We buy by open framework tender for public rail and waterway repair depots, which are short of welders for seams on beams and plates. We need a white, portable six-axis collaborative welding arm that finds the seam and welds it; power source, wire feeder and control box are bought separately.

1. Quantity: 300 a year. Mid-priced: cheaper than a fixed robot cell, but no hobby machine.
2. Work: gas-shielded welding up to 250 A with 1.2 mm wire, after seeing the joint in 3D. Our ready-made hose packs are 35 mm thick and end in an M14 × 1 fitting.
3. Payload 5 kg at the tool face, torch and seam sensor included. Reach from shoulder to tool face at least 800 mm. Every joint must do 180°/s.
4. Base and tool must each turn at least 300° either way.
5. Repeatability ±0.1 mm at the wire.
6. It stands on level, bare steel of 10 mm or more, within 300 × 300 mm, without drilling or tacking. One person fixes and frees it by hand. Loss of power must not loosen it.
7. At most 32 kg, for two people to carry.
8. It works beside people, to ISO 10218-1. No joint may drop its load when power fails.
9. Welding dust, splashes and spatter; IP54. Welding current must not find a way through the arm.
10. One cable from the control box: 48 V DC fused at 15 A, earth and EtherCAT, on an M23 plug. Mean draw 200 W. Tool face to ISO 9409-1-50-4-M6.
11. No joint wiring outside the arm. Depot fitters must be able to change a complete joint drive with hand tools.

The maker should be a general machine builder with machining, sheet metal, welding, moulding, polymer printing, painting and electronics assembly, in house or nearby, and access to foundries, extruders, platers and the usual drive and bearing catalogues.

## Design

**What five kilograms does at full stretch**

I choose 400 mm from shoulder to elbow and 400 mm from elbow to wrist, each with a 50 mm sideways step, so each link measures √(400² + 50²) = 403 mm. The tool face stands 104 mm beyond the wrist's pitch axis. Reach in line is 806 + 104 = 910 mm.

I take the payload's centre 150 mm beyond the tool face. The payload then loads the shoulder with 5 × 9.81 × 1.06 = 52 Nm. The links add an estimated 41 Nm, 93 Nm in all. The elbow sees about 45 Nm. Wrist pitch sees 5 × 9.81 × 0.254 = 12.5 Nm.

**Holding on to bare steel**

Clamps need a plate edge within reach, and an electromagnet lets go when power fails. Switchable permanent magnets need neither edge nor power, and a T-handle works each one. Three always bear together; four could rock.

Each holds 1,800 N on clean steel. Over the line through any two poles, the third resists with at least 1,800 × 0.168 = 302 Nm. Friction at 0.15 resists turning with 3 × 1,800 × 0.15 × 0.118 = 96 Nm. The control box must therefore plan moves within 120 Nm of tipping and 65 Nm on the base axis. That axis carries no weight on level steel, so it gets a light 0.5 Nm brake, which passes at most 0.5 × 101 / 0.75 = 67 Nm.

The milled aluminium frame stands 1.5 mm clear of the floor, so only the poles bear. They also stand in the welding circuit. A 4 mm phenolic disc and six insulating bushes therefore part the frame from the steel plate that carries the arm.

**Links side by side**

A forked shoulder needs a second cheek and bearing, and the fork limits folding. I put the upper arm beside the column instead, its centre 136 mm from the column's axis, and bring the forearm back into the column's plane. The shoulder can swing ±135° and the elbow ±150°. The price is a sideways load on the shoulder's bearing, which a crossed roller bearing takes. The tool roll axis stands 136 mm beside the forearm.

**One kind of joint, four gear sizes**

A planetary gear with 3 arcminutes of backlash would move the payload's centre by 0.9 mm at 1.06 m, against the 0.1 mm asked. Strain wave gears avoid that and leave a hollow centre. With the flexspline fixed the ratio is 101, so a motor at 3,100 rpm gives 184°/s.

- Shoulder, size 25: 1.72 Nm × 101 × 0.75 = 130 Nm for 93. Size 20, at 64 Nm, would be too small.
- Base and elbow, size 20: 64 Nm.
- Forearm roll, size 17: 28 Nm.
- Wrist pitch and tool roll, size 14: 14 Nm, set by the gear.

Each drive is a cartridge: turned aluminium housing, bonded frameless motor, hollow steel shaft in two ball bearings, spring-applied brake, encoders on motor and output, and a drive board. Shoulder and elbow take the same 1.32 Nm brake, which holds 1.32 × 101 = 133 Nm through the gear, for 93 and 45 Nm. A stronger one at the shoulder could tip the base in a sudden stop. Contact is sensed from motor current and the wind-up between the two encoders, which saves six torque sensors.

**Wires through the middle**

Power, earth and bus run through a tube in each joint that they cross, 13 mm in bore on the large drives and 8 mm on the small ones. On the base and forearm roll, pillars set the two ties about 240 mm apart, so that a full turn each way spreads over that length. Wires to the three large boards are AWG16 for the 15 A supply. The wrist has its own 6 A fuse and AWG20 wire.

**Making 300 a year**

The foot and five links are sand castings in A356, the links with 4.5 mm walls. Milling the column from solid would start from a block of about 13 kg. Die casting would need a tool for each link, too much for 300 a year. Sand casting asks for openings through which the core is held and cleared, and the same openings give access to plugs.

Printed PA12 covers, mostly 2.5 mm thick, close them without moulds. Collars on the covers stop against the casting and squeeze the 1.5 mm foam gasket to 1 mm. Round pieces are turned, and sheet-metal ones are laser-cut.

**Torch, camera and hose**

An aluminium clamp grips the torch round a phenolic sleeve with a 6 mm wall, so the live brass body never touches the arm. The torch stands 69 mm beside the tool roll axis, which lets the hose run back past the wrist.

The camera hangs on the clamp's cap, tilted 12° toward the wire. Its bought 3D scanner sits in a sealed room of an extruded case. Two fans blow along fins outside that room, so fumes stay off the lenses. A plain polycarbonate sheet takes the spatter.

The hose arches freely over the forearm, 1,480 mm from the torch to an acetal guide on the upper arm. Clamped there, it would take all the twist of both rolls. In a 38 mm bore the 35 mm hose can turn and slide, and a rubber collar keeps the arch from sinking through.

**Building and opening it**

Cartridges are built on the bench and enter their castings from the output side. The order is magnetic base, column with base drive and foot, shoulder drive, upper arm, elbow with two drives, forearm, wrist, covers, then torch, camera and hose. Harnesses are plugged as each joint closes. To change a drive, a fitter takes off covers, unplugs the harness, removes the plugs from wires that run through the drive, unscrews the next link and then the cartridge's own ring of screws. Grooves across each seam take a gauge pin to reset zero.

**Check against the brief**

1. Volume: processes suit 300 a year. Price: not costed.
2. Welding and 3D seam finding: to be tested. The hose fitting matches.
3. Reach: met, 910 mm. Payload: met by calculation with this torch and camera, whose centre hangs about 0.29 m from the pitch axis. They take 3.2 × 9.81 × 0.29 = 9.1 Nm of 14, and 1.8 kg more at the tool face adds 1.8 Nm. That leaves 3.1 Nm for the wrist's own share and the hose's pull, which has yet to be measured. Any other 5 kg tool must keep its centre within 0.27 m (13.2 Nm, before the wrist's small share); this is the tightest joint. Speed: met by the gearing, 184°/s. However, the shoulder alone can draw 130 × 3.14 / 0.75 = 544 W of the 720 W supply, so the joints can't all work at full load and speed together. At full stretch the tipping limit leaves only 27 Nm for acceleration.
4. Turning: met in the joints, ±360°. With forearm and tool roll both near their ends, the hose would twist and bend more than it bears for long. The control box therefore keeps the two angles, added up whichever way each turns, within 360°. With the tool at 300° the forearm still rolls 60° either way. The life of the hose, and of the wires that twist inside the joints, is to be tested.
5. Repeatability: to be tested.
6. Footing: met for planned moves on clean steel, 264 × 259 mm; not shown for a braked stop with the arm folded; missed for quick base turns and for a braked stop on scale, which can halve the hold. Such a stop passes up to 1.32 × 101 / 0.75 = 178 Nm through the shoulder's brake. With the arm upright it also pushes sideways at the shoulder, 0.384 m above the floor. With the moving mass about 0.6 m out, that adds 178 × 0.384 / 0.6 = 114 Nm, 292 Nm in all. Clean steel resists with 302 Nm, which is enough only while that mass is at least 0.56 m out; a folded arm brings it nearer and pushes harder. A 2 Nm brake would bring 442 Nm and tip the base even at 0.6 m. On scale only 151 Nm are left against tipping, and 48 Nm against the 65 Nm of planned base turns and the 67 Nm that the base's brake can pass. Depots must brush the steel, and the magnets must grow to 4,000 N each on 10 mm plate, since half of that still resists 2,000 × 0.168 = 336 Nm, enough down to 0.44 m. Whether the folded arm needs stronger ones still, or a weaker shoulder brake, has to be worked out before release. They may add 4.5 kg, and how they fit within 300 × 300 mm has to be worked out.
7. Mass: 25.5 kg estimated (arm 16.5, base 6, tools about 3). Heavier castings may add 2 kg and the stronger magnets 4.5 kg, 32 kg in all. That is the limit itself, with nothing to spare, so this stays open until the arm is weighed, and where the castings and base can be lightened must be worked out by then.
8. Brakes: met by calculation; forearm roll, wrist pitch and tool roll hold 0.32 × 101 = 32 Nm each, above the 28 and 14 Nm of their drives. Safe contact to ISO 10218-1: to be tested with the control box.
9. IP54: to be tested. Insulation: provided at base and torch, to be tested.
10. Plug, voltage and tool face: met. One cable: missed, since the camera has its own power and data leads from the control box. The tool board must supply the camera's 22 W and link it to EtherCAT, through the tool drive's empty tube; whether bus and wrist fuse bear that has to be worked out. Mean draw of 200 W: to be tested. The large motors run warm, since they sit shut in and uncooled; how hot they get, and what torque they can then keep up, has to be calculated before release.
11. Joint wiring: met, all inside; only the torch hose and camera leads run outside. Drive change with hand tools: missed in part. The screws need nothing more, but plugs on wires that run through a drive are fitted after threading, so they must come off and be fitted again. These plugs, soldered on the large boards, must get crimped contacts that a hand extractor frees; which such plug bears 15 A and fits the boards has to be worked out. Repairs inside a cartridge need a press.

One more limit remains: with the wrist folded far back, the camera can strike the elbow housing, and only the control box prevents it.

The model that follows doesn't have these yet:

- Stronger magnets, plugs with removable contacts, camera on the tool board: no release without them.

design.py (build123d, millimetres) builds the pieces and their assembly, and ends with product, the parts list, where each made piece names the folder of its shop programs. Its other words: bodies: what moves as one, the first standing still; joins: how the copies of a body hold; joints: a tree, each at 0 in the pose drawn; couples: gears, screws, belts and cables; order: each copy with the way it comes from, and how far; show: about six seconds of the product at work; stands: false if it is held, hung or bolted down; mounted: what a wall, door or bench holds; yearly: how many are made in a year; spec: the ratings, loads, sizes and flows of such a product; drives: what moves each axis; tools: tool points with their payload; unit: two parts of one bought reducer or screw; harnesses: wires and cables with their ends, holds and runs, cut to length. Part 1 of 5:

FILE: design.py
"""Six-axis collaborative welding arm on a magnetic base, with arc torch and seam camera."""

import functools
import math
from dataclasses import dataclass, replace

from build123d import *


# ---------------------------------------------------------------- axes
MOUNT = 56  # the foot's underside above the floor
SHOULDER = 328
UPPER_ARM = 400
ELBOW_OFFSET = 50
FOREARM = 400
WRIST_OFFSET = 136
FLANGE = 104
POSE = {1: 0, 2: 15, 3: -105.5, 4: -26, 5: -70, 6: -20}  # degrees from the upright arm
TRAVEL = {1: 360, 2: 135, 3: 150, 4: 360, 5: 180, 6: 360}  # each way from the upright arm
SPEED = 180
RATIO = 101  # flexspline fixed, circular spline turning
EFFICIENCY = 0.75  # of the gears
PAYLOAD = 5

# ---------------------------------------------------------------- general
WALL = 4.5  # castings
COVER_WALL = 2.5
GAP = 1  # between two links
EDGE = 0.3  # broken edges of turned pieces
LEAD_IN = 0.5
PLAY, REGISTER_PLAY, WIDE_PLAY = 0.04, 0.05, 0.12  # off the shaft: small and large pilots in turned pieces, and pilots in castings
GRIP = 0.01  # bearing seats, k5
DRIVE_FIT = 0.03  # wave generator and brake hub on the rotor shaft, H6/r5: at its loosest it carries over four times the brake's torque and six times the gear's peak
PRESS = 0.02  # holes that grip a dowel are reamed so much under size
BOND, SLIDE = 0.025, 0.01  # round the outer ring of a bearing that is bonded, and of one that floats
GASKET, GASKET_FITTED = 1.5, 1  # closed-cell foam under the printed covers
FELT = 1.2  # in the gap between two links
PITCH = {2: 0.4, 2.5: 0.45, 3: 0.5, 4: 0.7, 5: 0.8, 6: 1, 8: 1.25}
FINE = 1  # pitch of the torch's threads
CLEAR = {2: 2.4, 2.5: 2.9, 3: 3.4, 4: 4.5, 5: 5.5, 6: 6.6, 8: 9}
HEAD = {2: 3.8, 2.5: 4.5, 3: 5.5, 4: 7, 5: 8.5, 6: 10, 8: 13}  # ISO 4762
KEY = {2: 1.5, 2.5: 2, 3: 2.5, 4: 3, 5: 4, 6: 5, 8: 6}
CONE_HEAD = {3: 6.72, 4: 8.96}  # ISO 10642
UP, DOWN = (0, 0, 1), (0, 0, -1)


# ---------------------------------------------------------------- drives
# A drive has z = 0 on the shoulder of its casting, the output toward +z and the motor toward -z
@dataclass(frozen=True)
class Bearing:
    name: str
    bore: float
    outside: float
    width: float
    inner_ring: float


@dataclass(frozen=True)
class Brake:
    name: str
    outside: float
    circle: float
    screw: float
    torque: float


@dataclass(frozen=True)
class Series:
    """What two gear sizes share: bearings, seals, encoder and board."""

    name: str
    front: Bearing  # locates the rotor shaft
    rear: Bearing  # floats on the wave spring
    steady: Bearing  # of the wire tube, beside its encoder ring
    flange: float  # thickness of the motor housing's flange
    seal: tuple  # outside, width
    nose_seal: tuple
    tube: tuple  # outside, bore
    cam_seat: float
    clip: tuple  # DIN 471: floor of the groove, thickness, room round its lugs
    tail: float
    rings: tuple  # outside of the motor's and the output's encoder ring
    board: float
    pillar_circle: float
    notch: tuple  # for the motor leads: width, radius of its end's centre


@dataclass(frozen=True)
class Motor:
    """Frameless servo motor."""

    outside: float
    stack: float
    air_gap: float
    bore: float
    barrel: float  # outside of the housing round it
    screw: float
    brake: Brake

    @property
    def lead_radius(self):
        """Over the middle of the windings, but clear of the brake."""
        return max(self.brake.outside / 2 + 3, (self.air_gap + self.outside) / 4)

    @property
    def shift(self):
        """Of all that lies behind the stack, against the shortest motor."""
        return STACK_FRONT - STACK_REAR - self.stack


@dataclass(frozen=True)
class Gear:
    """Hat-type strain wave unit with crossed roller bearing, to the SHG-2SO pattern."""

    size: int
    outside: float
    ring: float  # width of brim and outer ring
    length: float
    fixed_circle: float
    output: float
    output_circle: float
    screws: int  # on the fixed circle
    output_screws: tuple  # how many, in how many equal divisions
    screw: float
    cup: float
    teeth: float  # width of the mesh
    skirt: float  # how far the casting reaches over it
    rated: float  # the lesser of the motor through the gear at 75% and the gear's limit for average torque
    peak: float
    motor: Motor
    series: Series

    @property
    def ring_top(self):
        return self.series.flange + self.ring

    @property
    def relief_top(self):
        return self.ring_top + self.screw + 1.5

    @property
    def face(self):
        return self.series.flange + self.length

    @property
    def web(self):
        return self.face + OUTPUT_FLANGE

    @property
    def cam_top(self):
        return self.face - SPIGOT - 1

    @property
    def collar(self):
        return self.cam_top + self.series.clip[1] + 1.5

    @property
    def nose_seal(self):
        return self.collar + 0.5

    @property
    def nose(self):
        return self.nose_seal + self.series.nose_seal[1]

    @property
    def hub(self):
        return self.series.rear.outside + 6

    @property
    def hub_top(self):
        return self.face + self.series.rear.width + 6.5


OUTPUT_FLANGE, SPIGOT, WEB, BRIM = 5, 1.5, 6, 3
SEAT_RING = 11  # depth of the casting's ring under the shoulder
DOWEL, SEAT_DOWEL = 3, 4.5  # across, and how far the motor housing's stands into the casting
# Where a pilot or a round dowel locates two pieces, a diamond pin clocks them: its lands stand across the line to the first
DIAMOND_ENDS = {(DOWEL, 12): 3, (5, 20): 11, (6, 24): 8}  # relieved length, by the pin's size
DIAMOND, DIAMOND_PLAY = (1.3, 0.8), 0.03  # diagonals of the relief, in diameters; off the lands
FACE_CORD = 1  # O-ring between circular spline and output flange
FLAT = 0.4  # depth of the shaft's flats, which clock the pressed hubs
# Places along a drive with the shortest motor
STATOR_FRONT, STATOR_REAR, STACK_FRONT, STACK_REAR = -2, -26, -7.5, -20.5
ROTOR_FRONT, ROTOR_REAR = -7, -21
BARREL_END, PLATE_BACK, PLATE_FRONT = -30, -35, -28
REAR_BEARING, WAVE_SPRING = -32, 1.5
BRAKE_HUB, BRAKE_BACK, SHAFT_END, TUBE_SHOULDER, RING_FACE, TUBE_END = -40, -49, -52.5, -53.5, -56, -71
RING_SCREW, MOTOR_RING_SCREW, OUTPUT_RING_SCREW = 2, -51.2, -57.1  # set screws of the encoder rings: size, and z of each
LONG_PILLAR, SHORT_PILLAR, PILLAR_THREAD, PILLAR_SOCKET, POST_STUD = 22, 7, 2.5, 5.5, 4
# By axis: the pillars under the wires' two ties, over the board and on the output. On the roll axes they set the ties about 240 mm apart along the axis
BRIDGE_PILLARS, POST_PILLARS = {1: 80, 2: 12, 3: 12, 4: 45, 5: 12}, {1: 45, 4: 80, 5: 0}
PILLAR_STUD = {LONG_PILLAR: 4, SHORT_PILLAR: 8, **dict.fromkeys(BRIDGE_PILLARS.values(), 6)}
BOARD, SPIDER, SPIDER_ARM = 1.6, 3, 7
READER_FACE = PLATE_BACK - LONG_PILLAR
SPIDER_BACK = READER_FACE - BOARD - SPIDER
STEADY_FRONT = READER_FACE - BOARD - 0.1
BOARD_FACE = SPIDER_BACK - SHORT_PILLAR
BOARD_BACK = BOARD_FACE - BOARD
PILLAR_ANGLE, PLATE_SCREW_ANGLE = 30, 50
MOTOR_LEAD, BRAKE_LEAD, ENCODER_LEAD = 90, 210, 330  # degrees round the drive
LEAD_NOTCH = 5
TAB_WIDTH, TAB_HEIGHT, TAB_THICK, TAB_START, TAB_RISER, TAB_WAIST, TAB_END, TAB_SCREWS = 15, 14, 1, 8, 17, 24, 30, (4.5, 11.5)  # cable bracket
POST_WIDTH, POST_HEIGHT, POST_WAIST, POST_FACE = 10, 11, 7, 2.6  # the tab beside a drive's axis to which the wires are tied
BRIDGE_ARM, BRIDGE_TURN = 6, 120
EARTH_STUDS = {"large": (12.5, -3, 40), "small": (10, 3, 255)}  # a pair on each output flange: x, y, and the way in which the wire leaves
EARTH_SCREWS, EARTH_WASHER, RING_TERMINAL = {3: 6, 4: 8}, 0.5, 0.8  # length by size
LUG, LUG_SEAT, LUG_THICK = 11, 5, 8  # earth lugs in column and elbow: width, depth of the spot face under the cover's seam, thickness

B6802, B6803 = Bearing("6802", 15, 24, 5, 17.9), Bearing("6803", 17, 26, 5, 19.9)
B6804, B6805 = Bearing("6804", 20, 32, 7, 23.8), Bearing("6805", 25, 37, 7, 28.8)
B6700, B6702 = Bearing("6700", 10, 15, 4, 11.4), Bearing("6702", 15, 21, 4, 16.8)
LARGE = Series("large", B6805, B6804, B6702, 5, (32, 4), (26, 4), (16, 13), 22, (20.9, 1.2, 32), 19.5, (44, 30), 78, 71, (9, 31))
SMALL = Series("small", B6803, B6802, B6700, 4, (23, 3), (21, 3), (11, 8), 16, (15.1, 1, 26), 14.5, (30, 20), 57, 49, (7, 22.5))
M85 = Motor(85, 20, 57, 43, 94.5, 2.5, Brake("large", 56, 50, 2.5, 1.32))
M68 = Motor(68, 16, 45, 34, 78, 2.5, Brake("large", 56, 50, 2.5, 1.32))
M50 = Motor(50, 13, 31, 25, 58, 2, Brake("small", 39, 33, 2, 0.32))
G25 = Gear(25, 110, 22, 34, 102, 85, 77, 12, (16, 16), 4, 63, 10, 20, 130, 204, M85, LARGE)
G20 = Gear(20, 90, 20.5, 29, 84, 70, 62, 12, (16, 16), 3, 51, 8, 18, 64, 107, M68, LARGE)
G17 = Gear(17, 80, 19, 26.5, 74, 60, 54, 12, (16, 20), 3, 43, 7, 23, 28, 70, M50, SMALL)
G14 = Gear(14, 70, 16, 23.5, 64, 50, 44, 8, (8, 8), 3, 36, 6, 20, 14, 36, M50, SMALL)
GEARS = {1: G20, 2: G25, 3: G20, 4: G17, 5: G14, 6: G14}
BRAKES = {axis: gear.motor.brake for axis, gear in GEARS.items()} | {1: replace(M68.brake, name="base", torque=0.5)}

# Sockets on a drive board: x, y and turn of each
SOCKETS = {
    SMALL: {"motor": (0, 12.5, 0), "power in": (-22, -1, 0), "power out": (22.5, -2, 180), "bus in": (-8, -17.5, 0), "bus out": (11, -18.5, 0),
            "brake": (14.5, -10.5, 0), "encoder": (-12.5, -7, 90), "firmware": (-9.5, 1.5, 90)},
    LARGE: {"motor": (0, 13, 0), "power in": (-31, -4, 90), "power out": (31.5, 5, 90), "wrist": (28, -7, 90), "bus in": (-11, -30, 0), "bus out": (12, -28, 0),
            "brake": (20, -18, 0), "encoder": (-22, -13, 90), "firmware": (-13, -1, 90)},
}

# ---------------------------------------------------------------- links
FOOT_HEIGHT, FOOT_RIM, FOOT_RIM_HEIGHT, COLUMN_SEAM = 102, 147, 31, 106
FOOT_FLARE = [(69.5, 36.5), (62.5, 46), (58, 58), (55, 78), (COLUMN_SEAM / 2, FOOT_HEIGHT)]  # radius, height
FOOT_ROOM = (102, 94)  # at the bottom and under the web
FOOT_BOLT_CIRCLE, FOOT_POCKET, FOOT_POCKET_FLOOR, FOOT_TURN = 130, 18, 33, 12
FOOT_BOLT_SEAT = 22
FOOT_DOWELS = (-113, -89)  # degrees round the bolt circle
LID, LID_THICK, LID_CIRCLE, LID_SUNK, LID_GASKET = 119, 3, 110, 0.5, 1
LID_RECESS = LID_SUNK + LID_THICK + 0.8 * LID_GASKET
SOCKET_PAD, SOCKET_HEIGHT, SOCKET_FLANGE, SOCKET_SCREWS = 74, 36, 34, 28  # M23 flange
SOCKET_ELBOW, SOCKET_REACH, SOCKET_TILT, SOCKET_TAIL = 20, 42, 19, 22

BARREL_SEAM = 78  # where column and elbow meet the upper arm
NOSE_SEAM = 189  # from the elbow to the blue ring
UPPER_ARM_LEAN, UPPER_ARM_HUB_RUN = 30, 52  # how the centre lines run into the elbow's axis: degrees, straight length
ELBOW_LEAN, ELBOW_HUB_RUN = 35, 52

# Control rows of the flowing links, seen from the side: a section runs from the inner contour (along, y) to the outer
# contour (along, y); then its half width, where it is widest (per cent from the inner contour) and how full its outer half is.
COLUMN_ROWS = (
    (-225, 53, -225, -53, 53, 50, 2),
    (-180, 51, -180, -51, 51, 50, 2),
    (-132, 47, -132, -47, 47, 50, 2),
    (-100, 48, -88, -48, 47.5, 50, 2),
    (-80, 49, -46.5, -55, 52.5, 49, 2.3),
    (-70, 51, -7.5, -59, 57, 53, 2.3),
    (-64, 53.5, 29.5, -56.5, 60.5, 58, 2.2),
    (-61, 57.5, 55, -34, 60.5, 55, 2.1),
    (-60, 62, 61.5, -8, 60.5, 49, 2),
    (-60, 69, 60, 35, 60, 50, 2),
    (-60, 78, 60, 78, 60, 50, 2),
)
UPPER_ARM_ROWS = (
    (60, 79, -60, 79, 60, 50, 2),
    (60, 81, -61, 110, 61, 50, 2),
    (61, 83, -62.5, 140, 61, 51, 2),
    (62.5, 84.5, -56.5, 164.5, 62, 56, 2.1),
    (64, 86, -28.5, 186, 61, 58, 2.1),
    (68, 87, 8.5, 186, 57.5, 55, 2.3),
    (76, 87.5, 45, 185, 54, 51, 2.3),
    (98, 87.5, 92, 184.5, 51, 50, 2),
    (135, 87.5, 135, 184.5, 48.5, 50, 2),
    (175, 87.5, 175, 184.5, 48.5, 50, 2),
    (215, 87.5, 215, 184.5, 48.5, 50, 2),
    (255, 88, 255, 184, 48, 50, 2),
    (293, 88, 293, 184, 48.5, 50, 2),
    (326, 88, 333, 184, 49, 50, 2.1),
    (345, 88, 371, 184, 49.5, 50, 2.2),
    (352, 88, 404, 184.5, 50.5, 52, 2.3),
    (356, 86.5, 436.5, 183.5, 52.5, 57, 2.2),
    (358, 85, 459.5, 163, 53, 57, 2.1),
    (359, 83, 464.5, 140, 52, 50, 2),
    (360, 81, 463, 110, 52, 50, 2),
    (360, 79, 462, 79, 51, 50, 2),
)
UPPER_ARM_RUN = 411  # from axis to axis along the centre line
ELBOW_ROWS = (
    (202, 44, 202, -44, 44, 50, 2),
    (165, 44.5, 165, -44.5, 44.5, 50, 2),
    (125, 45.5, 125, -45.5, 46, 50, 2),
    (90, 46.5, 82, -47, 46.5, 50, 2.1),
    (70, 47, 43, -49, 47.5, 49, 2.2),
    (60, 48.5, 5, -53, 50.5, 53, 2.3),
    (54, 51.5, -27, -50.5, 53, 57, 2.1),
    (52, 56.5, -48.5, -29.5, 53.5, 55, 2.1),
    (51.5, 62, -54.5, -5, 52.5, 49, 2),
    (51.5, 69, -52, 35, 52, 50, 2),
    (51, 78, -51, 78, 51, 50, 2),
)
ELBOW_RUN = 202  # from the elbow's axis to the nose along the centre line

RING_OUTSIDE, RING_BORE, RING_WIDTH = 89, 85, 12
RING_SET_SCREWS = 278, 310
# The ring waits on the forearm's taper while the forearm is screwed to its hub, and then slides over the screws onto its land
RING_LAND, RING_SCREWS, RING_DIMPLE = 84.8, 10, 1
FOREARM_RELIEF = 81, 2.5  # round the heads of the drive's screws
HUB_OUTSIDE, HUB_LENGTH = 76, 22
RING_DOWEL, RING_DOWEL_ANGLE = 5, 126  # clocks the forearm on its hub
HUB_PLAY = 0.02  # in a bore of H7; so little that the forearm's screws draw it shut
RING_START = NOSE_SEAM + GAP - FOREARM
RING_SCREW_LINE = RING_START + 7
FOREARM_LINE = [(RING_LAND / 2, RING_START + RING_WIDTH), (40.8, -142), (39, -86), (37.5, 0)]  # radius, z
WRIST = 78
WRIST_BULGE, WRIST_SEAM, WRIST_BACK, FOREARM_CAP = 84, 60, 50, 17
WRIST_NECK, WRIST_BLEND, FOREARM_BLEND = 70, 5, 10
WRIST_CAP_TOP, WRIST_CAP_EDGE, WRIST_LID, WRIST_LID_SEAT = 76, 7, 5, 2.5
WRIST_LID_GASKET = (59, 53)
WRIST_CUT, WRIST_CUT_AT = 49, -2  # slope of the cap's seam, and where it crosses axis 6
WRIST_SCREWS, WRIST_SCREW_SEAT = 66.5, 3
LIGHT_RING = (41, 34, 2)  # outside, bore, thickness
LIGHT_STRIP, LIGHT_STRIP_ARC = (76, 45, 3), 70
TOOL_BOARD, TOOL_BOARD_CIRCLE, TOOL_BOARD_DROP = 54, 46, 11
TOOL_SOCKET_HEIGHT = 55
TOOL_SOCKETS = {"power in": (-14, -3, 0), "bus in": (-4, -16.5, 0), "tool": (16, -3, 90), "button": (0, 4, 0)}
BUTTON, BUTTON_LENGTH, BUTTON_HEIGHT, BUTTON_ANGLE = 12, 14, 50, 45  # held down to guide the arm by hand; beside the tool socket
TOOL_FLANGE, FLANGE_OUTSIDE = 12, 74.5  # inside the adapter's collar
ISO_CIRCLE, ISO_RECESS, ISO_RIM, ISO_RIM_HEIGHT, ISO_DOWEL = 50, 31.5, 63, 4, 6  # ISO 9409-1-50-4-M6
COVER_SCREW, COVER_SEAT, COVER_BOSS, COVER_STOP, COVER_WELL, COVER_LIP = 3, 4, 9.4, 5.8, 6.2, 1
SEAMS = {1: COLUMN_SEAM, 2: 2 * COLUMN_ROWS[-1][4], 3: 2 * ELBOW_ROWS[-1][4], 4: RING_OUTSIDE, 5: WRIST, 6: WRIST}
MARK, MARK_DEPTH, MARK_LENGTH = 3, 1, 3  # a groove on both sides of each seam, in which a gauge pin lies at the axis's zero

# ---------------------------------------------------------------- magnetic base
BASE_ARMS = {-30: 0, 90: 30, 210: 0}  # angle and added length
BASE_REACH, BASE_WIDTH, BASE_HEIGHT, BASE_WAIST, BASE_BORE = 131, 64, 44, 52, 44
BASE_RELIEF = 1.5  # the frame clears spatter, and only the poles bear; their screws are tightened with the magnets switched on, on a surface plate
END_PLATE, END_SCREWS = 3, 53
MAGNET, MAGNET_AT, MAGNET_CAP, MAGNET_SCREWS, MAGNET_SCREW_HEIGHT = 42, 108, 14, 30, 11
MAGNET_CAP_SCREWS = 45
HANDLE, HANDLE_LENGTH, HANDLE_HEIGHT, HANDLE_STEM, HANDLE_COLLAR = 16, 50, 84, 7, 11
PLATE, PLATE_THICK, PLATE_CIRCLE = 160, 8, 72
# The magnets stand on the welding return, so a disc and six bushes part the earthed arm from the frame
INSULATOR, INSULATOR_BORE, BASE_SPIGOT = 96, 36, 3
BUSH, BUSH_FLANGE, BUSH_SEAT, BUSH_WELL, WASHER = 9, (15, 2), 34, 16, (12, 6.4, 1.6)

# ---------------------------------------------------------------- torch and camera, from the tool flange
ADAPTER, ADAPTER_THICK, ADAPTER_SCREWS = 68, 18, (8, -8)
ADAPTER_TAPER, ADAPTER_EDGE = (-3, 7), 1
ADAPTER_SKIRT, SKIRT_BORE = G14.web + TOOL_FLANGE - G14.skirt - GAP, FLANGE_OUTSIDE + 0.5  # one collar, flush with the wrist, that keeps spatter off the tool flange
ADAPTER_LIP = ISO_RIM_HEIGHT - 0.5  # centres on the flange's rim
BRACKET_WIDTH, BRACKET_THICK, BRACKET_REACH, BRACKET_HEEL, BRACKET_BEND = 36, 13, 42, 16, 10
TORCH_OFFSET = 68  # so near the axis that handle and hose pass between wrist and forearm at every pitch and roll
TORCH_SIDE, TORCH_DROP = -14, 37  # from the tool flange to the zero of clamp, torch and camera
CLAMP_START, CLAMP_LENGTH, CLAMP_WIDTH, CLAMP_BORE, CLAMP_SLIT = 95, 36, 60, 32, 1
CLAMP_SCREWS, BRACKET_SCREWS, CLAMP_ROWS = 48, 24, 20
TOOL_DOWEL, TOOL_DOWEL_LENGTH, ADAPTER_DOWELS, INDEX_DEPTH = 5, 20, (24, 0), 3
HANDLE_START, TORCH_HANDLE, HOSE = 22, 44, 35
HANDLE_END = CLAMP_START - 0.5
HANDLE_BORE, HOSE_GRIP = 38, (34.5, 16)
TORCH_BODY, NIPPLE_START, BODY_START, BODY_PIN, HEAD_START, BODY_END = 20, 48, 72, 90.5, 139, 170
NIPPLE_THREAD, NIPPLE_BORE, NECK_KEY, KEY_PLAY, LINER_SCREW = (14, 12), 7, (4, 5), 0.16, 29.3
NECK, NECK_START, NECK_STRAIGHT, NECK_RADIUS, NECK_ANGLE, NECK_END = 19, 145, 170, 60, 32, 40
BOOT_BORES = 30, 17.8  # as moulded, 7 % under what they are stretched over
INSULATION, CONDUCTOR, NECK_BORE, NECK_GROOVE = 16, 14, 9, (16.5, NECK_START + 2, NECK_START + 4)
DIFFUSER_THREADS, DIFFUSER_STEPS, NOZZLE_THREAD = (10, 16), (-10, 20, 42), (22, 19)
NOZZLE, NOZZLE_MOUTH, NOZZLE_LENGTH, TIP_THREAD = 25, 15, 74, 8
CAMERA_WIDTH, CAMERA_HEIGHT, CAMERA_DEPTH, CAMERA_WALL, CAMERA_SIDE, CAMERA_POST = 142, 88, 64, 3, 3, 9
CAMERA_AT, CAMERA_TILT = (-TORCH_OFFSET - 34, 96), 12
CAMERA_PLATE, CAMERA_PLATE_SCREWS, CAP_SCREWS = (92, 36, 5), 78, 30
FAN, FAN_THICK, FAN_SPACING, FAN_AT, FAN_SCREWS, FAN_SCREW_SEAT = 45, 10, 78, 30, 37, 4
GRILLE, GRILLE_RINGS, GRILLE_SLOT, GRILLE_SLOTS = 44, ((12, 13), (19, 25)), 5, 8  # radius and arc of each ring's slots
WINDOW, WINDOW_AT, WINDOW_SEAL, VISOR, VISOR_FRAME = (112, 40), -33, 5, (128, 2), 2
VISOR_SCREWS, CAMERA_BACK, SCANNER_SCREWS = (112, -64), 5, (90, 44)
CAMERA_SOCKETS, COAX_JACKS = ((48, -20), (48, -44)), ((-6, -33), (0, -77))
CAMERA_SEAM, CAMERA_LAMPS, FAN_COVER_PLAY = -70, 35, 0.3
CAMERA_ROWS, SIDE_SCREWS, FAN_COVER_SCREWS = (11, 58), (-5, -58), 132  # z of both rows of screws, their y in the sides, their spacing in the fan cover
SIDE_SLOT, SIDE_SLOT_AT, COVER_NOTCH = (10, 4), (-74, 61), (9, 11, 5)
# A finned wall parts the sealed room of the optics from the fans' air
PARTITION, FIN_FIELD, FIN, FINS, BACK_POST = -54, (15, 54), 2, 5, 18
SIDE_GASKET, LEAD_SEAL, LEAD_SEAL_AT = 1, (6, 2.6, 8), 9
CASE_LENGTH = CAMERA_WIDTH - 2 * 0.8 * SIDE_GASKET
SCANNER_WIDTH, SCANNER_BACK, SCANNER_FRONT, SCANNER_ROOM, LENS_SPACING = 128, 36, 53, 3, 80

# ---------------------------------------------------------------- hose fittings on the upper arm
ARM_CENTRE, ARM_RADIUS = 136, 48.5
BAND_AT, BAND_WIDTH, BAND_THICK, LINER = 156, 22, 0.8, 1
BAND_RADIUS = ARM_RADIUS + LINER + BAND_THICK
SADDLE = 57
HOLDER_WIDTH, HOLDER_THICK, HOLDER_HEEL = 32, 6, 18
HOLDER_FACE = SADDLE + HOLDER_THICK
HOLDER_REACH, HOLDER_PAD = 110, 56  # behind the arm
# The hose turns and slides in a guide that leans toward its arch; a collar on the hose keeps the arch from sinking through
GUIDE, GUIDE_BORE, GUIDE_LENGTH, GUIDE_MOUTH, GUIDE_SCREWS, GUIDE_LEAN, HOSE_COLLAR = 50, 38, 24, 1.5, 40, 40, (50, 14)
TIE_AT, TIE_LEAN = (-13, 326), -19
TIE_EYE, TIE_EYE_AT = 40, (-22, 64.5)  # a loose second loop in which the camera's leads slide
CAMERA_LEAD, STRAP = 5.5, (3.6, 1.2)  # across; width and thickness of the ties round the camera's leads
LEADS_BESIDE = HOSE / 2 + STRAP[1] + CAMERA_LEAD

# ---------------------------------------------------------------- the steel sample that it welds
SAMPLE_AT, SAMPLE, SAMPLE_PLATE, SAMPLE_WEB, SAMPLE_RIB = (-397, 268), (428, 244, 302), 13, 158, 256

# ---------------------------------------------------------------- frames of the links, and of the drives in their links
FOOT = Pos(0, 0, MOUNT) * Rot(0, 0, FOOT_TURN)
LINK = {1: Pos(0, 0, MOUNT + SHOULDER) * Rot(0, 0, POSE[1])}
LINK[2] = LINK[1] * Rot(0, POSE[2], 0)
LINK[3] = LINK[2] * Pos(-ELBOW_OFFSET, 0, UPPER_ARM) * Rot(0, POSE[3], 0)
LINK[4] = LINK[3] * Pos(ELBOW_OFFSET, 0, FOREARM) * Rot(0, 0, POSE[4])
LINK[5] = LINK[4] * Pos(0, -WRIST_OFFSET, 0) * Rot(0, POSE[5], 0)
LINK[6] = LINK[5] * Pos(0, 0, FLANGE) * Rot(0, 0, POSE[6])
TO_BACK, TO_FRONT, OVER = Rot(-90, 0, 0), Rot(90, 0, 0), Rot(180, 0, 0)
CARRIER = {1: 1, 2: 1, 3: 3, 4: 3, 5: 4, 6: 5}  # the link that houses each drive
DRIVEN = {1: 0, 2: 2, 3: 2, 4: 4, 5: 5, 6: 6}  # the link on its output
SEAT = {
    1: Pos(0, 0, FOOT_HEIGHT + GAP - SHOULDER + G20.skirt) * OVER,
    2: Pos(0, BARREL_SEAM - G25.skirt, 0) * TO_BACK,
    3: Pos(0, BARREL_SEAM - G20.skirt, 0) * TO_BACK,
    4: Pos(ELBOW_OFFSET, 0, NOSE_SEAM - G17.skirt),
    5: Pos(0, G14.skirt - WRIST_SEAM, 0) * TO_FRONT,
    6: Pos(0, 0, FLANGE - TOOL_FLANGE - G14.web),
}
HUB = {
    1: Pos(0, 0, SHOULDER) * SEAT[1],
    2: SEAT[2],
    3: Pos(-ELBOW_OFFSET, 0, UPPER_ARM) * SEAT[3],
    4: Pos(-ELBOW_OFFSET, 0, -FOREARM) * SEAT[4],
    5: Pos(0, WRIST_OFFSET, 0) * SEAT[5],
    6: Pos(0, 0, -FLANGE) * SEAT[6],
}
CLOCKING = {1: 0, 2: 270, 3: 90, 4: 0, 5: 90, 6: 270}  # of each drive in its seat
BOARD_PLACE = Pos(0, 0, BOARD_FACE) * Rot(0, 180, 0)
WRIST_END = SEAT[6].position.Z + G14.skirt
BRACKET, DROP = Pos(TORCH_SIDE, 0), Pos(0, 0, TORCH_DROP)
TOOL = LINK[6] * BRACKET * DROP
CAMERA = Pos(0, *CAMERA_AT) * Rot(-CAMERA_TILT, 0, 0)
TORCH = Pos(0, -TORCH_OFFSET, 0)
FAN_SEAT = CAMERA_SEAM - FAN_COVER_PLAY - FAN_THICK
SOCKET_SEAT = Pos(0, SOCKET_PAD, SOCKET_HEIGHT) * TO_BACK
BASE_SOCKET = FOOT * SOCKET_SEAT
PLUG_WAY = Pos(0, 0, SOCKET_ELBOW) * Rot(0, 0, SOCKET_TILT) * Rot(0, -90, 0)
BASE_PLUG = BASE_SOCKET * PLUG_WAY * Pos(0, 0, SOCKET_REACH)
TOOL_SOCKET = LINK[5] * Pos(0, WRIST / 2, -TOOL_SOCKET_HEIGHT) * TO_BACK
BUTTON_SEAT = Rot(0, 0, BUTTON_ANGLE) * Pos(0, WRIST / 2, -BUTTON_HEIGHT) * TO_BACK
TOOL_BOARD_PLACE = LINK[5] * Pos(0, 0, TOOL_BOARD_DROP - WRIST_CAP_TOP)
BAND = LINK[2] * Pos(0, ARM_CENTRE, BAND_AT)
HOLDER = Pos(HOLDER_FACE, 0) * Rot(0, -90, 0)
GUIDE_SEAT = Pos(SADDLE - GUIDE / 2, HOLDER_REACH) * Rot(-GUIDE_LEAN, 0, 0)
TIE = Pos(TIE_AT[0], ARM_CENTRE, TIE_AT[1]) * Rot(0, TIE_LEAN, 0)
HOSE_TIE = Pos(32, 155, 1074) * Rot(0, 0, -30) * Rot(-105, 0, 0) * Rot(0, 0, 135)  # binds the camera's leads to the hose, just past its crest
LEAD_TIE = Pos(-157, -230, 700) * Rot(0, 0, 15) * Rot(0, 33, 0)  # binds them to each other
NECK_TIP = Pos(0, NECK_RADIUS, NECK_START + NECK_STRAIGHT) * Rot(-NECK_ANGLE, 0, 0) * Pos(0, -NECK_RADIUS, NECK_END)


@dataclass(frozen=True, eq=False)
class Opening:
    """The seam of a cover. The cover lies toward +z of the place; beyond its x axis the seam rises by an angle to the skin."""

    place: Location
    rise: float
    screws: tuple
    lugs: tuple = ()  # for the earth wires in and out: x, y, and the way in which the wire leaves


def seam(at, heading, normal):
    along = Vector(math.sin(math.radians(heading)), 0, math.cos(math.radians(heading)))
    return Plane(at, x_dir=along.cross(Vector(normal)), z_dir=normal).location


SHOULDER_OPENING = Opening(seam((0, -14, -56), 180, (0, -1, 0)), 48, tuple((side * x, y) for x, y in ((40, -91), (53, -47), (47, -9)) for side in (1, -1)),
                           ((-45, -26, 50), (45, -26, 270)))
ELBOW_OPENING = Opening(seam((29, -7, 50), 20, (0, -1, 0)), 62, ((43, -16), (20, -92), (-53, -74), (-41, -7)), ((35, -32, 120), (39, 0, 225)))
LOWER_OPENING = Opening(seam((0, 143, 48), 0, (0, 1, 0)), 50, ((52, -21), (-52, -21), (39, -87), (-39, -87)))
UPPER_OPENING = Opening(seam((-28.5, 143, 363), 150, (0, 1, 0)), 50, ((44, -17), (-44, -17), (32, -76), (-32, -76)))
FOREARM_OPENING = Opening(Pos(0, WRIST_BACK, 0) * TO_BACK, 0, ((23, 23), (-23, 23), (23, -23), (-23, -23)))
WRIST_OPENING = Opening(Pos(0, 0, WRIST_CUT_AT) * Rot(180 - WRIST_CUT, 0, 0), 0, ())


# ================================================================ features
@dataclass(frozen=True)
class Holes:
    """Like holes from their mouths into the piece. kind: through, blind, flat, tap, tap through, ream, ream through."""

    mouths: list
    way: tuple
    d: float
    depth: float
    kind: str = "through"
    cone: float = 0
    point: float = 140  # the drill's angle

    @property
    def drill(self):
        return self.d - PITCH[self.d] if "tap" in self.kind else round(self.d - 0.2, 1) if "ream" in self.kind else self.d

    @property
    def drill_depth(self):
        return self.depth + {"tap": 2 * PITCH.get(self.d, 0), "ream": 1}.get(self.kind, 0)

    def at(self, place):
        return replace(self, mouths=[spot(place, *p) for p in self.mouths], way=heading(place, self.way))

    def places(self, sunk=0):
        return [Plane(Vector(p) + Vector(self.way) * sunk, z_dir=-Vector(self.way)).location for p in self.mouths]


def spot(place, x=0, y=0, z=0):
    return tuple(round(v, 9) for v in (place * Pos(x, y, z)).position)


def heading(place, way=UP):
    return tuple(round(v, 11) for v in (place * Pos(*way)).position - place.position)


def polar(radius, angle, z=0):
    return radius * math.cos(math.radians(angle)), radius * math.sin(math.radians(angle)), z


def circle_of(count, across, z, start=0):
    return [polar(across / 2, start + 360 * k / count, z) for k in range(count)]


def half_section(points):
    with BuildSketch(Plane.XZ) as sketch:
        Polygon(*points, align=None)
    return sketch.sketch


def contour(steps, side=1, edge=EDGE):
    """Radius and z along the steps z, diameter, z, diameter ... z of a shaft (side 1) or a bore (side -1), with every edge broken."""
    zs, radii, points = steps[::2], [d / 2 for d in steps[1::2]], []
    for k, r in enumerate(radii):
        for z, way, other in ((zs[k], 1, k - 1), (zs[k + 1], -1, k + 1)):
            drop = side * (r - radii[other]) if 0 <= other < len(radii) else 2 * edge
            c = edge if r and drop >= 2 * edge - 0.01 else 0
            points += [(r - side * c, z), (r, z + way * c)][::way] if c > 0.05 else [(r, z)]
    return points


def stepped(outside, inside=None, edge=EDGE):
    inside = inside or [outside[0], 0, outside[-1]]
    return half_section(contour(outside, 1, edge) + contour(inside, -1, edge)[::-1])


def make_round(outside, inside=None, edge=EDGE):
    with BuildPart() as part:
        revolve(stepped(outside, inside, edge), Axis.Z)
    return part.part


def make_ring(outside, bore, start, end, edge=EDGE):
    return make_round([start, outside, end], [start, bore, end], edge)


def spun(points):
    with BuildPart() as part:
        revolve(half_section(points), Axis.Z)
    return part.part


def drills(*patterns):
    """What drills, taps, reamers and countersinks take away."""
    solids = []
    for holes in patterns:
        r, core, end = holes.d / 2, holes.drill / 2, -holes.drill_depth
        mouth = [(holes.cone / 2, 1), (holes.cone / 2, 0), (r, r - holes.cone / 2)] if holes.cone else [(r, 0)]
        floor = [(0, end)]
        if holes.kind in ("tap", "ream", "blind"):
            floor = [(core, -holes.depth), (core, end)] * (holes.kind != "blind") + [(0, end - core * math.tan(math.radians(90 - holes.point / 2)))]
        tool = spun([(0, mouth[0][1]), *mouth, (r, -holes.depth), *floor])
        solids += [place * tool for place in holes.places()]
    return solids


def notches(*cuts):
    """Round-ended slots from the rim inward: angle, width, radius of the end's centre."""
    with BuildSketch() as sketch:
        for angle, width, radius in cuts:
            with PolarLocations(radius + 10, 1, angle):
                SlotCenterToCenter(20, width)
    return sketch.sketch


# ================================================================ drives
def fixed_circle(gear, z):
    return circle_of(gear.screws, gear.fixed_circle, z, 180 / gear.screws)


def output_circle(gear, z):
    count, divisions = gear.output_screws
    quarter = [45 + (k + 0.5 - count / 8) * 360 / divisions for k in range(count // 4)]
    return [polar(gear.output_circle / 2, start + angle, z) for start in range(0, 360, 90) for angle in quarter]


def seat_dowel(gear, z):
    return [polar(gear.fixed_circle / 2, 0, z)]


def dowel_spot(gear, z):
    return [polar(gear.output_circle / 2 - 0.5, 90, z)]


def plate_circle(motor, z):
    return circle_of(3, (motor.outside + motor.barrel) / 2, z, PLATE_SCREW_ANGLE)


def pillar_circle(series, z):
    return circle_of(3, series.pillar_circle, z, PILLAR_ANGLE)


def o_ring_groove(gear):
    """Floor diameter, start and end, for a 1.5 mm cord."""
    return gear.cup - 4.5, gear.series.flange + 1, gear.series.flange + 3


def motor_housing_steps(gear):
    series, motor = gear.series, gear.motor
    seal_at = series.front.width + 1.5
    end = seal_at + series.seal[1]
    outside = [BARREL_END + motor.shift, motor.barrel, 0, gear.outside - WIDE_PLAY, series.flange, gear.cup - 2 - PLAY, series.flange + 4.2, series.front.outside + 4, end]
    inside = [outside[0], motor.outside, STACK_FRONT, motor.outside - 2, 0, series.front.outside + BOND, series.front.width, series.seal[0] - 2, seal_at, series.seal[0], end]
    return outside, inside


def motor_housing_holes(gear):
    return [Holes(fixed_circle(gear, gear.series.flange), DOWN, CLEAR[gear.screw], gear.series.flange),
            Holes(seat_dowel(gear, gear.series.flange), DOWN, DOWEL - PRESS, gear.series.flange, "ream through"),
            Holes(plate_circle(gear.motor, BARREL_END + gear.motor.shift), UP, gear.motor.screw, 6, "tap")]


def make_motor_housing(gear):
    with BuildPart() as part:
        revolve(stepped(*motor_housing_steps(gear)), Axis.Z)
        add(make_ring(gear.cup, *o_ring_groove(gear), 0), mode=Mode.SUBTRACT)
        add(drills(*motor_housing_holes(gear)), mode=Mode.SUBTRACT)
    return part.part


def rotor_shaft_steps(gear):
    """Each pressed hub first slides over a short pilot, on which its flat finds the shaft's."""
    series, motor, front, rear = gear.series, gear.motor, gear.series.front, gear.series.rear
    end, brake, bearing, rotor = (z + motor.shift for z in (SHAFT_END, BRAKE_BACK, REAR_BEARING, ROTOR_REAR))
    outside = [end, series.tail - PLAY, brake, series.tail + DRIVE_FIT, bearing - 1, rear.bore + GRIP, bearing + rear.width, rear.bore + 2.5,
               rotor - 1, motor.bore - PLAY, ROTOR_FRONT, motor.bore + 2, ROTOR_FRONT + 2, front.bore + 2.5, 0, front.bore + GRIP,
               gear.cam_top - gear.teeth, series.cam_seat + DRIVE_FIT, gear.cam_top + 0.5, series.cam_seat - PLAY, gear.collar, rear.bore + GRIP, gear.nose]
    return outside, [end, series.tube[0] + 1, gear.nose]


def clip_groove(gear):
    floor, thick, _ = gear.series.clip
    return floor, gear.cam_top - 0.05, gear.cam_top + thick + 0.05


def rotor_shaft_flats(gear):
    """Height, start and end of the flats for the brake's hub and the wave generator."""
    series, shift = gear.series, gear.motor.shift
    return [(series.tail / 2 - FLAT, SHAFT_END + shift, BRAKE_HUB + shift), (series.cam_seat / 2 - FLAT, gear.cam_top - gear.teeth + 1, gear.collar)]


def beyond_flat(height, start, end):
    with BuildPart() as part:
        with Locations((0, height + 1, (start + end) / 2)):
            Box(10, 2, end - start)
    return part.part


def make_rotor_shaft(gear):
    with BuildPart() as part:
        revolve(stepped(*rotor_shaft_steps(gear)), Axis.Z)
        add(make_ring(gear.cup, *clip_groove(gear), 0), mode=Mode.SUBTRACT)
        add([beyond_flat(*flat) for flat in rotor_shaft_flats(gear)], mode=Mode.SUBTRACT)
    return part.part


def bearing_plate_steps(gear):
    rear, motor = gear.series.rear, gear.motor
    end = REAR_BEARING + rear.width
    return ([PLATE_BACK, motor.barrel, BARREL_END, motor.outside - REGISTER_PLAY, PLATE_FRONT, rear.outside + 5, end],
            [PLATE_BACK, rear.outside - 5, REAR_BEARING - WAVE_SPRING, rear.outside + SLIDE, end])


def bearing_plate_holes(gear):
    brake, thick = gear.motor.brake, PLATE_FRONT - PLATE_BACK
    return [Holes(plate_circle(gear.motor, PLATE_FRONT), DOWN, CLEAR[gear.motor.screw] - 0.2, thick),
            Holes(circle_of(3, brake.circle, PLATE_FRONT), DOWN, brake.screw, thick, "tap through"),
            Holes(pillar_circle(gear.series, PLATE_FRONT), DOWN, PILLAR_THREAD, thick, "tap through")]


def lead_notch(gear):
    return MOTOR_LEAD, gear.series.notch[0], gear.motor.lead_radius


def make_bearing_plate(gear):
    with BuildPart() as part:
        revolve(stepped(*bearing_plate_steps(gear)), Axis.Z)
        extrude(notches(lead_notch(gear)), PLATE_BACK, mode=Mode.SUBTRACT)
        add(drills(*bearing_plate_holes(gear)), mode=Mode.SUBTRACT)
    return part.part


def output_flange_steps(gear):
    start, series = gear.face - SPIGOT, gear.series
    return ([start, gear.cup + 1 - PLAY, gear.face, gear.output - WIDE_PLAY, gear.web, gear.hub, gear.hub_top],
            [start, series.clip[2], gear.nose_seal, series.nose_seal[0], gear.nose, series.rear.bore + 2, gear.nose + 0.8, series.tube[0], gear.hub_top - 1, series.tube[1], gear.hub_top])


def bracket_seat(gear):
    return Pos(0, 0, gear.hub_top) * Rot(0, 0, 180 * (gear is G25))


def bracket_screws(z):
    return [(side * TAB_SCREWS[0], TAB_SCREWS[1], z) for side in (1, -1)]


def earth_studs(series):
    x, y, way = EARTH_STUDS[series.name]
    return (x, y, way), (-x, y, 180 - way)


def output_flange_holes(gear):
    return [Holes(output_circle(gear, gear.web), DOWN, CLEAR[gear.screw], OUTPUT_FLANGE),
            Holes(dowel_spot(gear, gear.web), DOWN, DOWEL - PRESS, OUTPUT_FLANGE, "ream through"),
            Holes(bracket_screws(0), DOWN, 2.5, POST_STUD + 0.7, "tap").at(bracket_seat(gear)),
            Holes([(x, y, 0) for x, y, _ in earth_studs(gear.series)], DOWN, 3, 5.5, "tap").at(bracket_seat(gear))]


def make_output_flange(gear):
    with BuildPart() as part:
        revolve(stepped(*output_flange_steps(gear)), Axis.Z)
        add(drills(*output_flange_holes(gear)), mode=Mode.SUBTRACT)
    return part.part


def bracket_cut_outs(waist):
    with BuildSketch() as sketch:
        with Locations(*bracket_screws(0)):
            Circle(CLEAR[2.5] / 2)
        with Locations((0, waist)):
            add(notches((0, 4, 5), (180, 4, 5)))
    return sketch.sketch


def make_cable_bracket():
    with BuildPart() as part:
        with BuildSketch(Plane.YZ) as side:
            inner, under = TAB_RISER - TAB_THICK, TAB_HEIGHT - TAB_THICK
            Polygon((TAB_START, 0), (TAB_RISER, 0), (TAB_RISER, under), (TAB_END, under), (TAB_END, TAB_HEIGHT), (inner, TAB_HEIGHT), (inner, TAB_THICK), (TAB_START, TAB_THICK), align=None)
            for y, z, radius in ((TAB_RISER, 0, 2), (inner, TAB_HEIGHT, 2), (TAB_RISER, under, 1), (inner, TAB_THICK, 1)):
                fillet(side.vertices().sort_by_distance((y, z, 0))[0], radius * TAB_THICK)
        extrude(amount=TAB_WIDTH / 2, both=True)
        extrude(bracket_cut_outs(TAB_WAIST), TAB_HEIGHT, mode=Mode.SUBTRACT)
    return part.part


def post_waist(height):
    with BuildSketch() as sketch:
        with Locations((0, height)):
            add(notches((0, 4, POST_WIDTH / 2), (180, 4, POST_WIDTH / 2)))
    return sketch.sketch


def with_post(foot):
    """A flat foot with the tab for a cable tie bent up from it."""
    back, root = POST_FACE + TAB_THICK, POST_FACE + 3 * TAB_THICK
    with BuildPart() as part:
        with BuildSketch(Plane.YZ) as side:
            Polygon((POST_FACE, 0), (root, 0), (root, TAB_THICK), (back, TAB_THICK), (back, POST_HEIGHT), (POST_FACE, POST_HEIGHT), align=None)
            for y, z, radius in ((POST_FACE, 0, 2), (back, TAB_THICK, 1)):
                fillet(side.vertices().sort_by_distance((y, z, 0))[0], radius * TAB_THICK)
        extrude(amount=POST_WIDTH / 2, both=True)
        extrude(Plane.XZ * post_waist(POST_WAIST), root, both=True, mode=Mode.SUBTRACT)
        extrude(foot, TAB_THICK)
    return part.part


def post_foot(end):
    root = POST_FACE + 2 * TAB_THICK
    with BuildSketch() as sketch:
        with Locations((0, root)):
            Rectangle(POST_WIDTH, end - root, align=(Align.CENTER, Align.MIN))
    return sketch.sketch


def cable_post_foot():
    with BuildSketch() as sketch:
        add(post_foot(TAB_SCREWS[1]))
        with Locations((0, TAB_SCREWS[1])):
            SlotOverall(TAB_WIDTH + 1, BRIDGE_ARM + 1)
        with Locations(*bracket_screws(0)):
            Circle(CLEAR[2.5] / 2, mode=Mode.SUBTRACT)
    return sketch.sketch


def make_cable_post():
    return with_post(cable_post_foot())


def cable_bridge_foot(series):
    knee, feet = POST_FACE + 3 * TAB_THICK + BRIDGE_ARM / 2, pillar_circle(series, 0)[:2]
    with BuildSketch() as sketch:
        add(post_foot(knee))
        for x, y, _ in feet:
            SlotCenterPoint((x / 2, (knee + y) / 2), (x, y), BRIDGE_ARM)
        with Locations(*feet):
            Circle(CLEAR[PILLAR_THREAD] / 2, mode=Mode.SUBTRACT)
    return sketch.sketch


def make_cable_bridge(series):
    return with_post(cable_bridge_foot(series))


def wire_tube_steps(gear):
    outside, bore = gear.series.tube
    end, shoulder = TUBE_END + gear.motor.shift, TUBE_SHOULDER + gear.motor.shift
    return [end, gear.series.steady.bore + GRIP, shoulder, outside - PLAY, gear.hub_top - 1], [end, bore, gear.hub_top - 1]


def make_wire_tube(gear):
    return make_round(*wire_tube_steps(gear))


def spider_outline(series):
    hub = series.steady.outside / 2 + 4
    with BuildSketch() as sketch:
        Circle(hub)
        with PolarLocations(series.pillar_circle / 4, 3, PILLAR_ANGLE):
            SlotCenterToCenter(series.pillar_circle / 2, SPIDER_ARM)
        fillet(sketch.vertices().filter_by(lambda v: abs(math.hypot(v.X, v.Y) - hub) < 0.01 and abs(v.Y) > 0.01), 4)
        with Locations(*pillar_circle(series, 0)):
            Circle(3 / 2, mode=Mode.SUBTRACT)
    return sketch.sketch


def make_tube_spider(series):
    with BuildPart() as part:
        extrude(spider_outline(series), SPIDER)
        Hole((series.steady.outside + SLIDE) / 2)
    return part.part


def drive_board_outline(series):
    rim = series.board / 2 - LEAD_NOTCH / 2 - 0.5
    with BuildSketch() as sketch:
        Circle(series.board / 2)
        Circle(series.tube[0] / 2 + 1, mode=Mode.SUBTRACT)
        add(notches((MOTOR_LEAD, series.notch[0], series.notch[1] + 1), (BRAKE_LEAD, LEAD_NOTCH, rim), (ENCODER_LEAD, LEAD_NOTCH, rim)), mode=Mode.SUBTRACT)
    return sketch.sketch


def make_drive_board(series):
    with BuildPart() as part:
        extrude(drive_board_outline(series), BOARD)
        add(drills(Holes(pillar_circle(series, BOARD), DOWN, 2.7, BOARD)), mode=Mode.SUBTRACT)
    return part.part


def make_flexspline(gear):
    start = gear.series.flange
    with BuildPart() as part:
        revolve(stepped([start, gear.outside - 0.1, start + BRIM, gear.cup + 1, start + 4, gear.cup, gear.cam_top], [start, gear.cup - 2, start + 4, gear.cup - 1, gear.cam_top], 0.15), Axis.Z)
        add(drills(Holes(fixed_circle(gear, start), UP, CLEAR[gear.screw], BRIM)), mode=Mode.SUBTRACT)
    return part.part

def make_roller_outer_ring(gear):
    with BuildPart() as part:
        add(make_ring(gear.outside - 0.1, gear.output + 3.4, gear.series.flange + BRIM, gear.ring_top))
        add(drills(Holes(fixed_circle(gear, gear.ring_top), DOWN, CLEAR[gear.screw], gear.ring)), mode=Mode.SUBTRACT)
    return part.part


def make_roller_inner_ring(gear):
    return make_ring(gear.output + 3, gear.cup + 3, gear.series.flange + BRIM + 1, gear.ring_top)


def circular_spline_holes(gear):
    return [Holes(output_circle(gear, gear.face), DOWN, gear.screw, gear.face - gear.ring_top, "tap through"), Holes(dowel_spot(gear, gear.face), DOWN, DOWEL, 3.5, "flat")]


def make_circular_spline(gear):
    with BuildPart() as part:
        revolve(stepped([gear.ring_top, gear.output - 0.1, gear.face], [gear.ring_top, gear.cup + 0.3, gear.face - SPIGOT - 0.3, gear.cup + 1, gear.face]), Axis.Z)
        add(make_round([gear.face - 0.8 * FACE_CORD, gear.cup + 1 + 2.7 * FACE_CORD, gear.face], edge=0), mode=Mode.SUBTRACT)
        add(drills(*circular_spline_holes(gear)), mode=Mode.SUBTRACT)
    return part.part


def make_wave_generator(gear):
    height, start, _ = rotor_shaft_flats(gear)[1]
    with BuildPart() as part:
        add(make_ring(gear.cup - 1.3, gear.series.cam_seat, gear.cam_top - gear.teeth, gear.cam_top))
        add(beyond_flat(height + PLAY / 2, start + 0.5, gear.cam_top))
    return part.part


def make_stator(motor):
    turns, bore = motor.outside - 3, motor.air_gap + 0.5
    end, stack_end = STATOR_REAR + motor.shift, STACK_FRONT - motor.stack
    return make_round([end, turns, stack_end, motor.outside - PLAY, STACK_FRONT, turns, STATOR_FRONT], [end, bore + 2, stack_end, bore, STACK_FRONT, bore + 2, STATOR_FRONT])


def make_rotor(motor):
    return make_ring(motor.air_gap - 0.5, motor.bore, ROTOR_REAR + motor.shift, ROTOR_FRONT)


def make_inner_ring(bearing):
    return make_round([0, bearing.inner_ring, 0.3 * bearing.width, bearing.inner_ring + 1.2, 0.7 * bearing.width, bearing.inner_ring, bearing.width], [0, bearing.bore, bearing.width], 0.15)


def make_outer_ring(bearing):
    bore = bearing.inner_ring + 0.4
    return make_round([0, bearing.outside, bearing.width], [0, bore, 0.3 * bearing.width - 0.1, bore + 1.2, 0.7 * bearing.width + 0.1, bore, bearing.width], 0.15)


def make_wave_spring(series):
    return make_ring(series.rear.outside - 0.3, series.rear.outside - 4.5, REAR_BEARING - WAVE_SPRING, REAR_BEARING, 0)


def lip_seal(shaft, outside, width):
    """Its lip looks toward +z."""
    return make_round([0, outside, width], [0, shaft + 2, width - 1, shaft, width], 0.2)


def make_shaft_seal(series):
    return lip_seal(series.front.bore, *series.seal)


def make_nose_seal(series):
    return lip_seal(series.rear.bore, *series.nose_seal)


def make_circlip(series):
    floor, thick, _ = series.clip
    with BuildPart() as part:
        with BuildSketch():
            Circle(floor / 2 + 2.2)
            with Locations((floor / 2 + 1.6, 2.2), (floor / 2 + 1.6, -2.2)):
                Circle(2)
                Circle(0.85, mode=Mode.SUBTRACT)
            Circle(floor / 2, mode=Mode.SUBTRACT)
            Rectangle(floor, 1, align=(Align.MIN, Align.CENTER), mode=Mode.SUBTRACT)
        extrude(amount=thick)
    return part.part


def make_o_ring(bore, cord=1.5):
    with BuildPart() as part:
        Torus((bore + cord) / 2, cord / 2)
    return part.part


def brake_holes(brake):
    mouths = circle_of(3, brake.circle, BRAKE_BACK)
    return [Holes(mouths, UP, CLEAR[brake.screw], PLATE_BACK - BRAKE_BACK), Holes(mouths, UP, HEAD[brake.screw] + 0.4, 2.5, "flat")]


def make_brake(gear):
    brake, bore = gear.motor.brake, gear.series.tail + 6
    with BuildPart() as part:
        revolve(stepped([BRAKE_BACK, brake.outside, PLATE_BACK], [BRAKE_BACK, bore, BRAKE_BACK + 2.8, brake.circle - 5, BRAKE_BACK + 5.2, bore, PLATE_BACK]), Axis.Z)
        add(drills(*brake_holes(brake)), mode=Mode.SUBTRACT)
    return part.part


def make_brake_disc(gear):
    """Its hub lies on the shaft's flat, between the flat's end and the encoder ring."""
    start, tail = BRAKE_BACK, gear.series.tail
    with BuildPart() as part:
        revolve(stepped([start, tail + 4.5, start + 3, gear.motor.brake.circle - 6, start + 5, tail + 4.5, BRAKE_HUB], [start, tail, BRAKE_HUB]), Axis.Z)
        add(beyond_flat(tail / 2 - FLAT + PLAY / 2, start + 1, BRAKE_HUB) & make_round([start, tail + 2, BRAKE_HUB]))
    return part.part


def motor_ring_screw(series):
    return Holes([(0, series.tail / 2 - FLAT + 4, MOTOR_RING_SCREW)], (0, -1, 0), RING_SCREW, 4, "tap through")


def make_motor_encoder_ring(series):
    """Its lip lies on the shaft's end, and its set screw on the flat."""
    screw = motor_ring_screw(series)
    with BuildPart() as part:
        revolve(stepped([RING_FACE, series.rings[0], BRAKE_BACK - 0.5, series.tail + 4.5, BRAKE_BACK],
                        [RING_FACE, series.rings[1] + 2, SHAFT_END - 0.5, series.tube[0] + 1, SHAFT_END, series.tail, BRAKE_BACK], 0.15), Axis.Z)
        add(drills(screw, Holes(screw.mouths, (0, 1, 0), RING_SCREW + 0.2, 12)), mode=Mode.SUBTRACT)
    return part.part


def output_ring_screw(series):
    return Holes([(0, series.steady.bore / 2 + 2, OUTPUT_RING_SCREW)], (0, -1, 0), RING_SCREW, 2.3, "tap through")


def make_output_encoder_ring(series):
    """It lies between the tube's shoulder and the bearing's inner ring."""
    steady = series.steady
    with BuildPart() as part:
        revolve(stepped([STEADY_FRONT, steady.inner_ring, STEADY_FRONT + 0.3, steady.bore + 4, RING_FACE, series.rings[1], TUBE_SHOULDER],
                        [STEADY_FRONT, steady.bore + GRIP + PLAY / 2, TUBE_SHOULDER], 0.1), Axis.Z)
        add(drills(output_ring_screw(series)), mode=Mode.SUBTRACT)
    return part.part


def make_encoder_reader(series):
    with BuildPart() as part:
        add(make_ring(series.board, series.tube[0] + 5, READER_FACE - BOARD, READER_FACE, 0))
        extrude(notches((MOTOR_LEAD, *series.notch), (BRAKE_LEAD, LEAD_NOTCH + 1, series.notch[1] - 4)), BOARD_FACE, mode=Mode.SUBTRACT)
        add(drills(Holes(pillar_circle(series, READER_FACE), DOWN, 2.7, BOARD)), mode=Mode.SUBTRACT)
    return part.part


def make_pillar(length, stud=None):
    with BuildPart() as part:
        with BuildSketch():
            RegularPolygon(2.25, 6, major_radius=False)
        extrude(amount=length)
        add(make_round([-(stud or PILLAR_STUD[length]), PILLAR_THREAD, 0], edge=0))
        add(drills(Holes([(0, 0, length)], DOWN, PILLAR_THREAD, PILLAR_SOCKET, "flat")), mode=Mode.SUBTRACT)
    return part.part


def make_gap_seal(gear):
    return make_ring(gear.outside + 6.5, gear.outside + 2.5, gear.skirt, gear.skirt + FELT, 0)


# ================================================================ skins of the links
def column_line(along):
    """A link's centre line: x, z and its lean toward +x."""
    return 0, along, 0


def upper_arm_line(along):
    """Straight, then an arc toward the elbow, and straight again through the elbow's hub."""
    lean, straight = math.radians(UPPER_ARM_LEAN), UPPER_ARM_HUB_RUN
    radius = (ELBOW_OFFSET - straight * math.sin(lean)) / (1 - math.cos(lean))
    start = UPPER_ARM - straight * math.cos(lean) - radius * math.sin(lean)
    past = along - UPPER_ARM_RUN
    if past >= -straight:
        return -ELBOW_OFFSET - past * math.sin(lean), UPPER_ARM + past * math.cos(lean), -lean
    turn = lean * max(along - start, 0) / (UPPER_ARM_RUN - straight - start)
    return -radius * (1 - math.cos(turn)), min(along, start) + radius * math.sin(turn), -turn


def elbow_line(along):
    """Straight through the hub, then an arc into the forearm's axis."""
    lean, straight = math.radians(ELBOW_LEAN), ELBOW_HUB_RUN
    radius = (ELBOW_OFFSET - straight * math.sin(lean)) / (1 - math.cos(lean))
    end = straight * math.cos(lean) + radius * math.sin(lean)
    run = end + ELBOW_RUN - NOSE_SEAM
    if along <= straight:
        return along * math.sin(lean), along * math.cos(lean), lean
    turn = lean * max(run - along, 0) / (run - straight)
    return ELBOW_OFFSET - radius * (1 - math.cos(turn)), end + max(along - run, 0) - radius * math.sin(turn), turn


def faired(rows, between=4):
    """Rows along the smooth curves that the control rows span."""
    beyond = lambda end, inner: [2 * a - b for a, b in zip(end, inner)]
    net, out = [beyond(rows[0], rows[1]), *rows, beyond(rows[-1], rows[-2])], []
    for k in range((len(rows) - 1) * between):
        first, t = k // between, k % between / between
        weights = ((1 - t) ** 3, 3 * t**3 - 6 * t**2 + 4, -3 * t**3 + 3 * t**2 + 3 * t + 1, t**3)
        out.append([sum(w * v for w, v in zip(weights, column)) / 6 for column in zip(*net[first:first + 4])])
    return [*out, list(rows[-1])]


def lofted(rows, line, wall=0):
    """A link's body through its sections, or the room a wall's thickness inside it."""
    rows, sections = faired(rows), []
    point = lambda along, y: Vector(line(along)[0], y, line(along)[1])
    for k, (a, a_y, b, b_y, half, widest, fullness) in enumerate(rows):
        inner, outer = point(a, a_y), point(b, b_y)
        middle, inward = inner + (outer - inner) * widest / 100, (inner - outer).normalized()
        lean = line(a + (b - a) * widest / 100)[2]
        across = Vector(math.cos(lean), 0, -math.sin(lean))
        across = (across - inward * across.dot(inward)).normalized()
        before, after = rows[max(k - 1, 0)], rows[min(k + 1, len(rows) - 1)]
        slant = lambda i: (point(*after[i:i + 2]) - point(*before[i:i + 2])).normalized().cross(inward).length
        reach = {1: (inner - middle).length - wall / slant(0), -1: (outer - middle).length - wall / slant(2)}
        points = []
        for c, s, _ in circle_of(32, 2, 0):
            n = fullness if c < 0 else 2
            size = (abs(c) ** n + abs(s) ** n) ** (-1 / n)
            points.append(middle + inward * reach[-1 if c < 0 else 1] * c * size + across * (half - wall) * s * size)
        sections.append([*points, points[0]])
    skin = Face.make_surface_from_array_of_points(sections, tol=0.04, min_deg=3)
    ends = [Face(Wire([edge])) for edge in skin.edges() if (edge @ 0 - edge @ 1).length < 0.001]
    return Solid(Shell([skin, *ends]))


@functools.cache
def column_skin(wall=0):
    return lofted(COLUMN_ROWS, column_line, wall)


@functools.cache
def upper_arm_skin(wall=0):
    return lofted(UPPER_ARM_ROWS, upper_arm_line, wall)


@functools.cache
def elbow_skin(wall=0):
    return lofted(ELBOW_ROWS, elbow_line, wall)


def junction(part):
    """The edges in which two round bodies run into each other."""
    return [edge for edge in part.edges().filter_by(GeomType.BSPLINE) if min(edge.bounding_box().size) > 1]
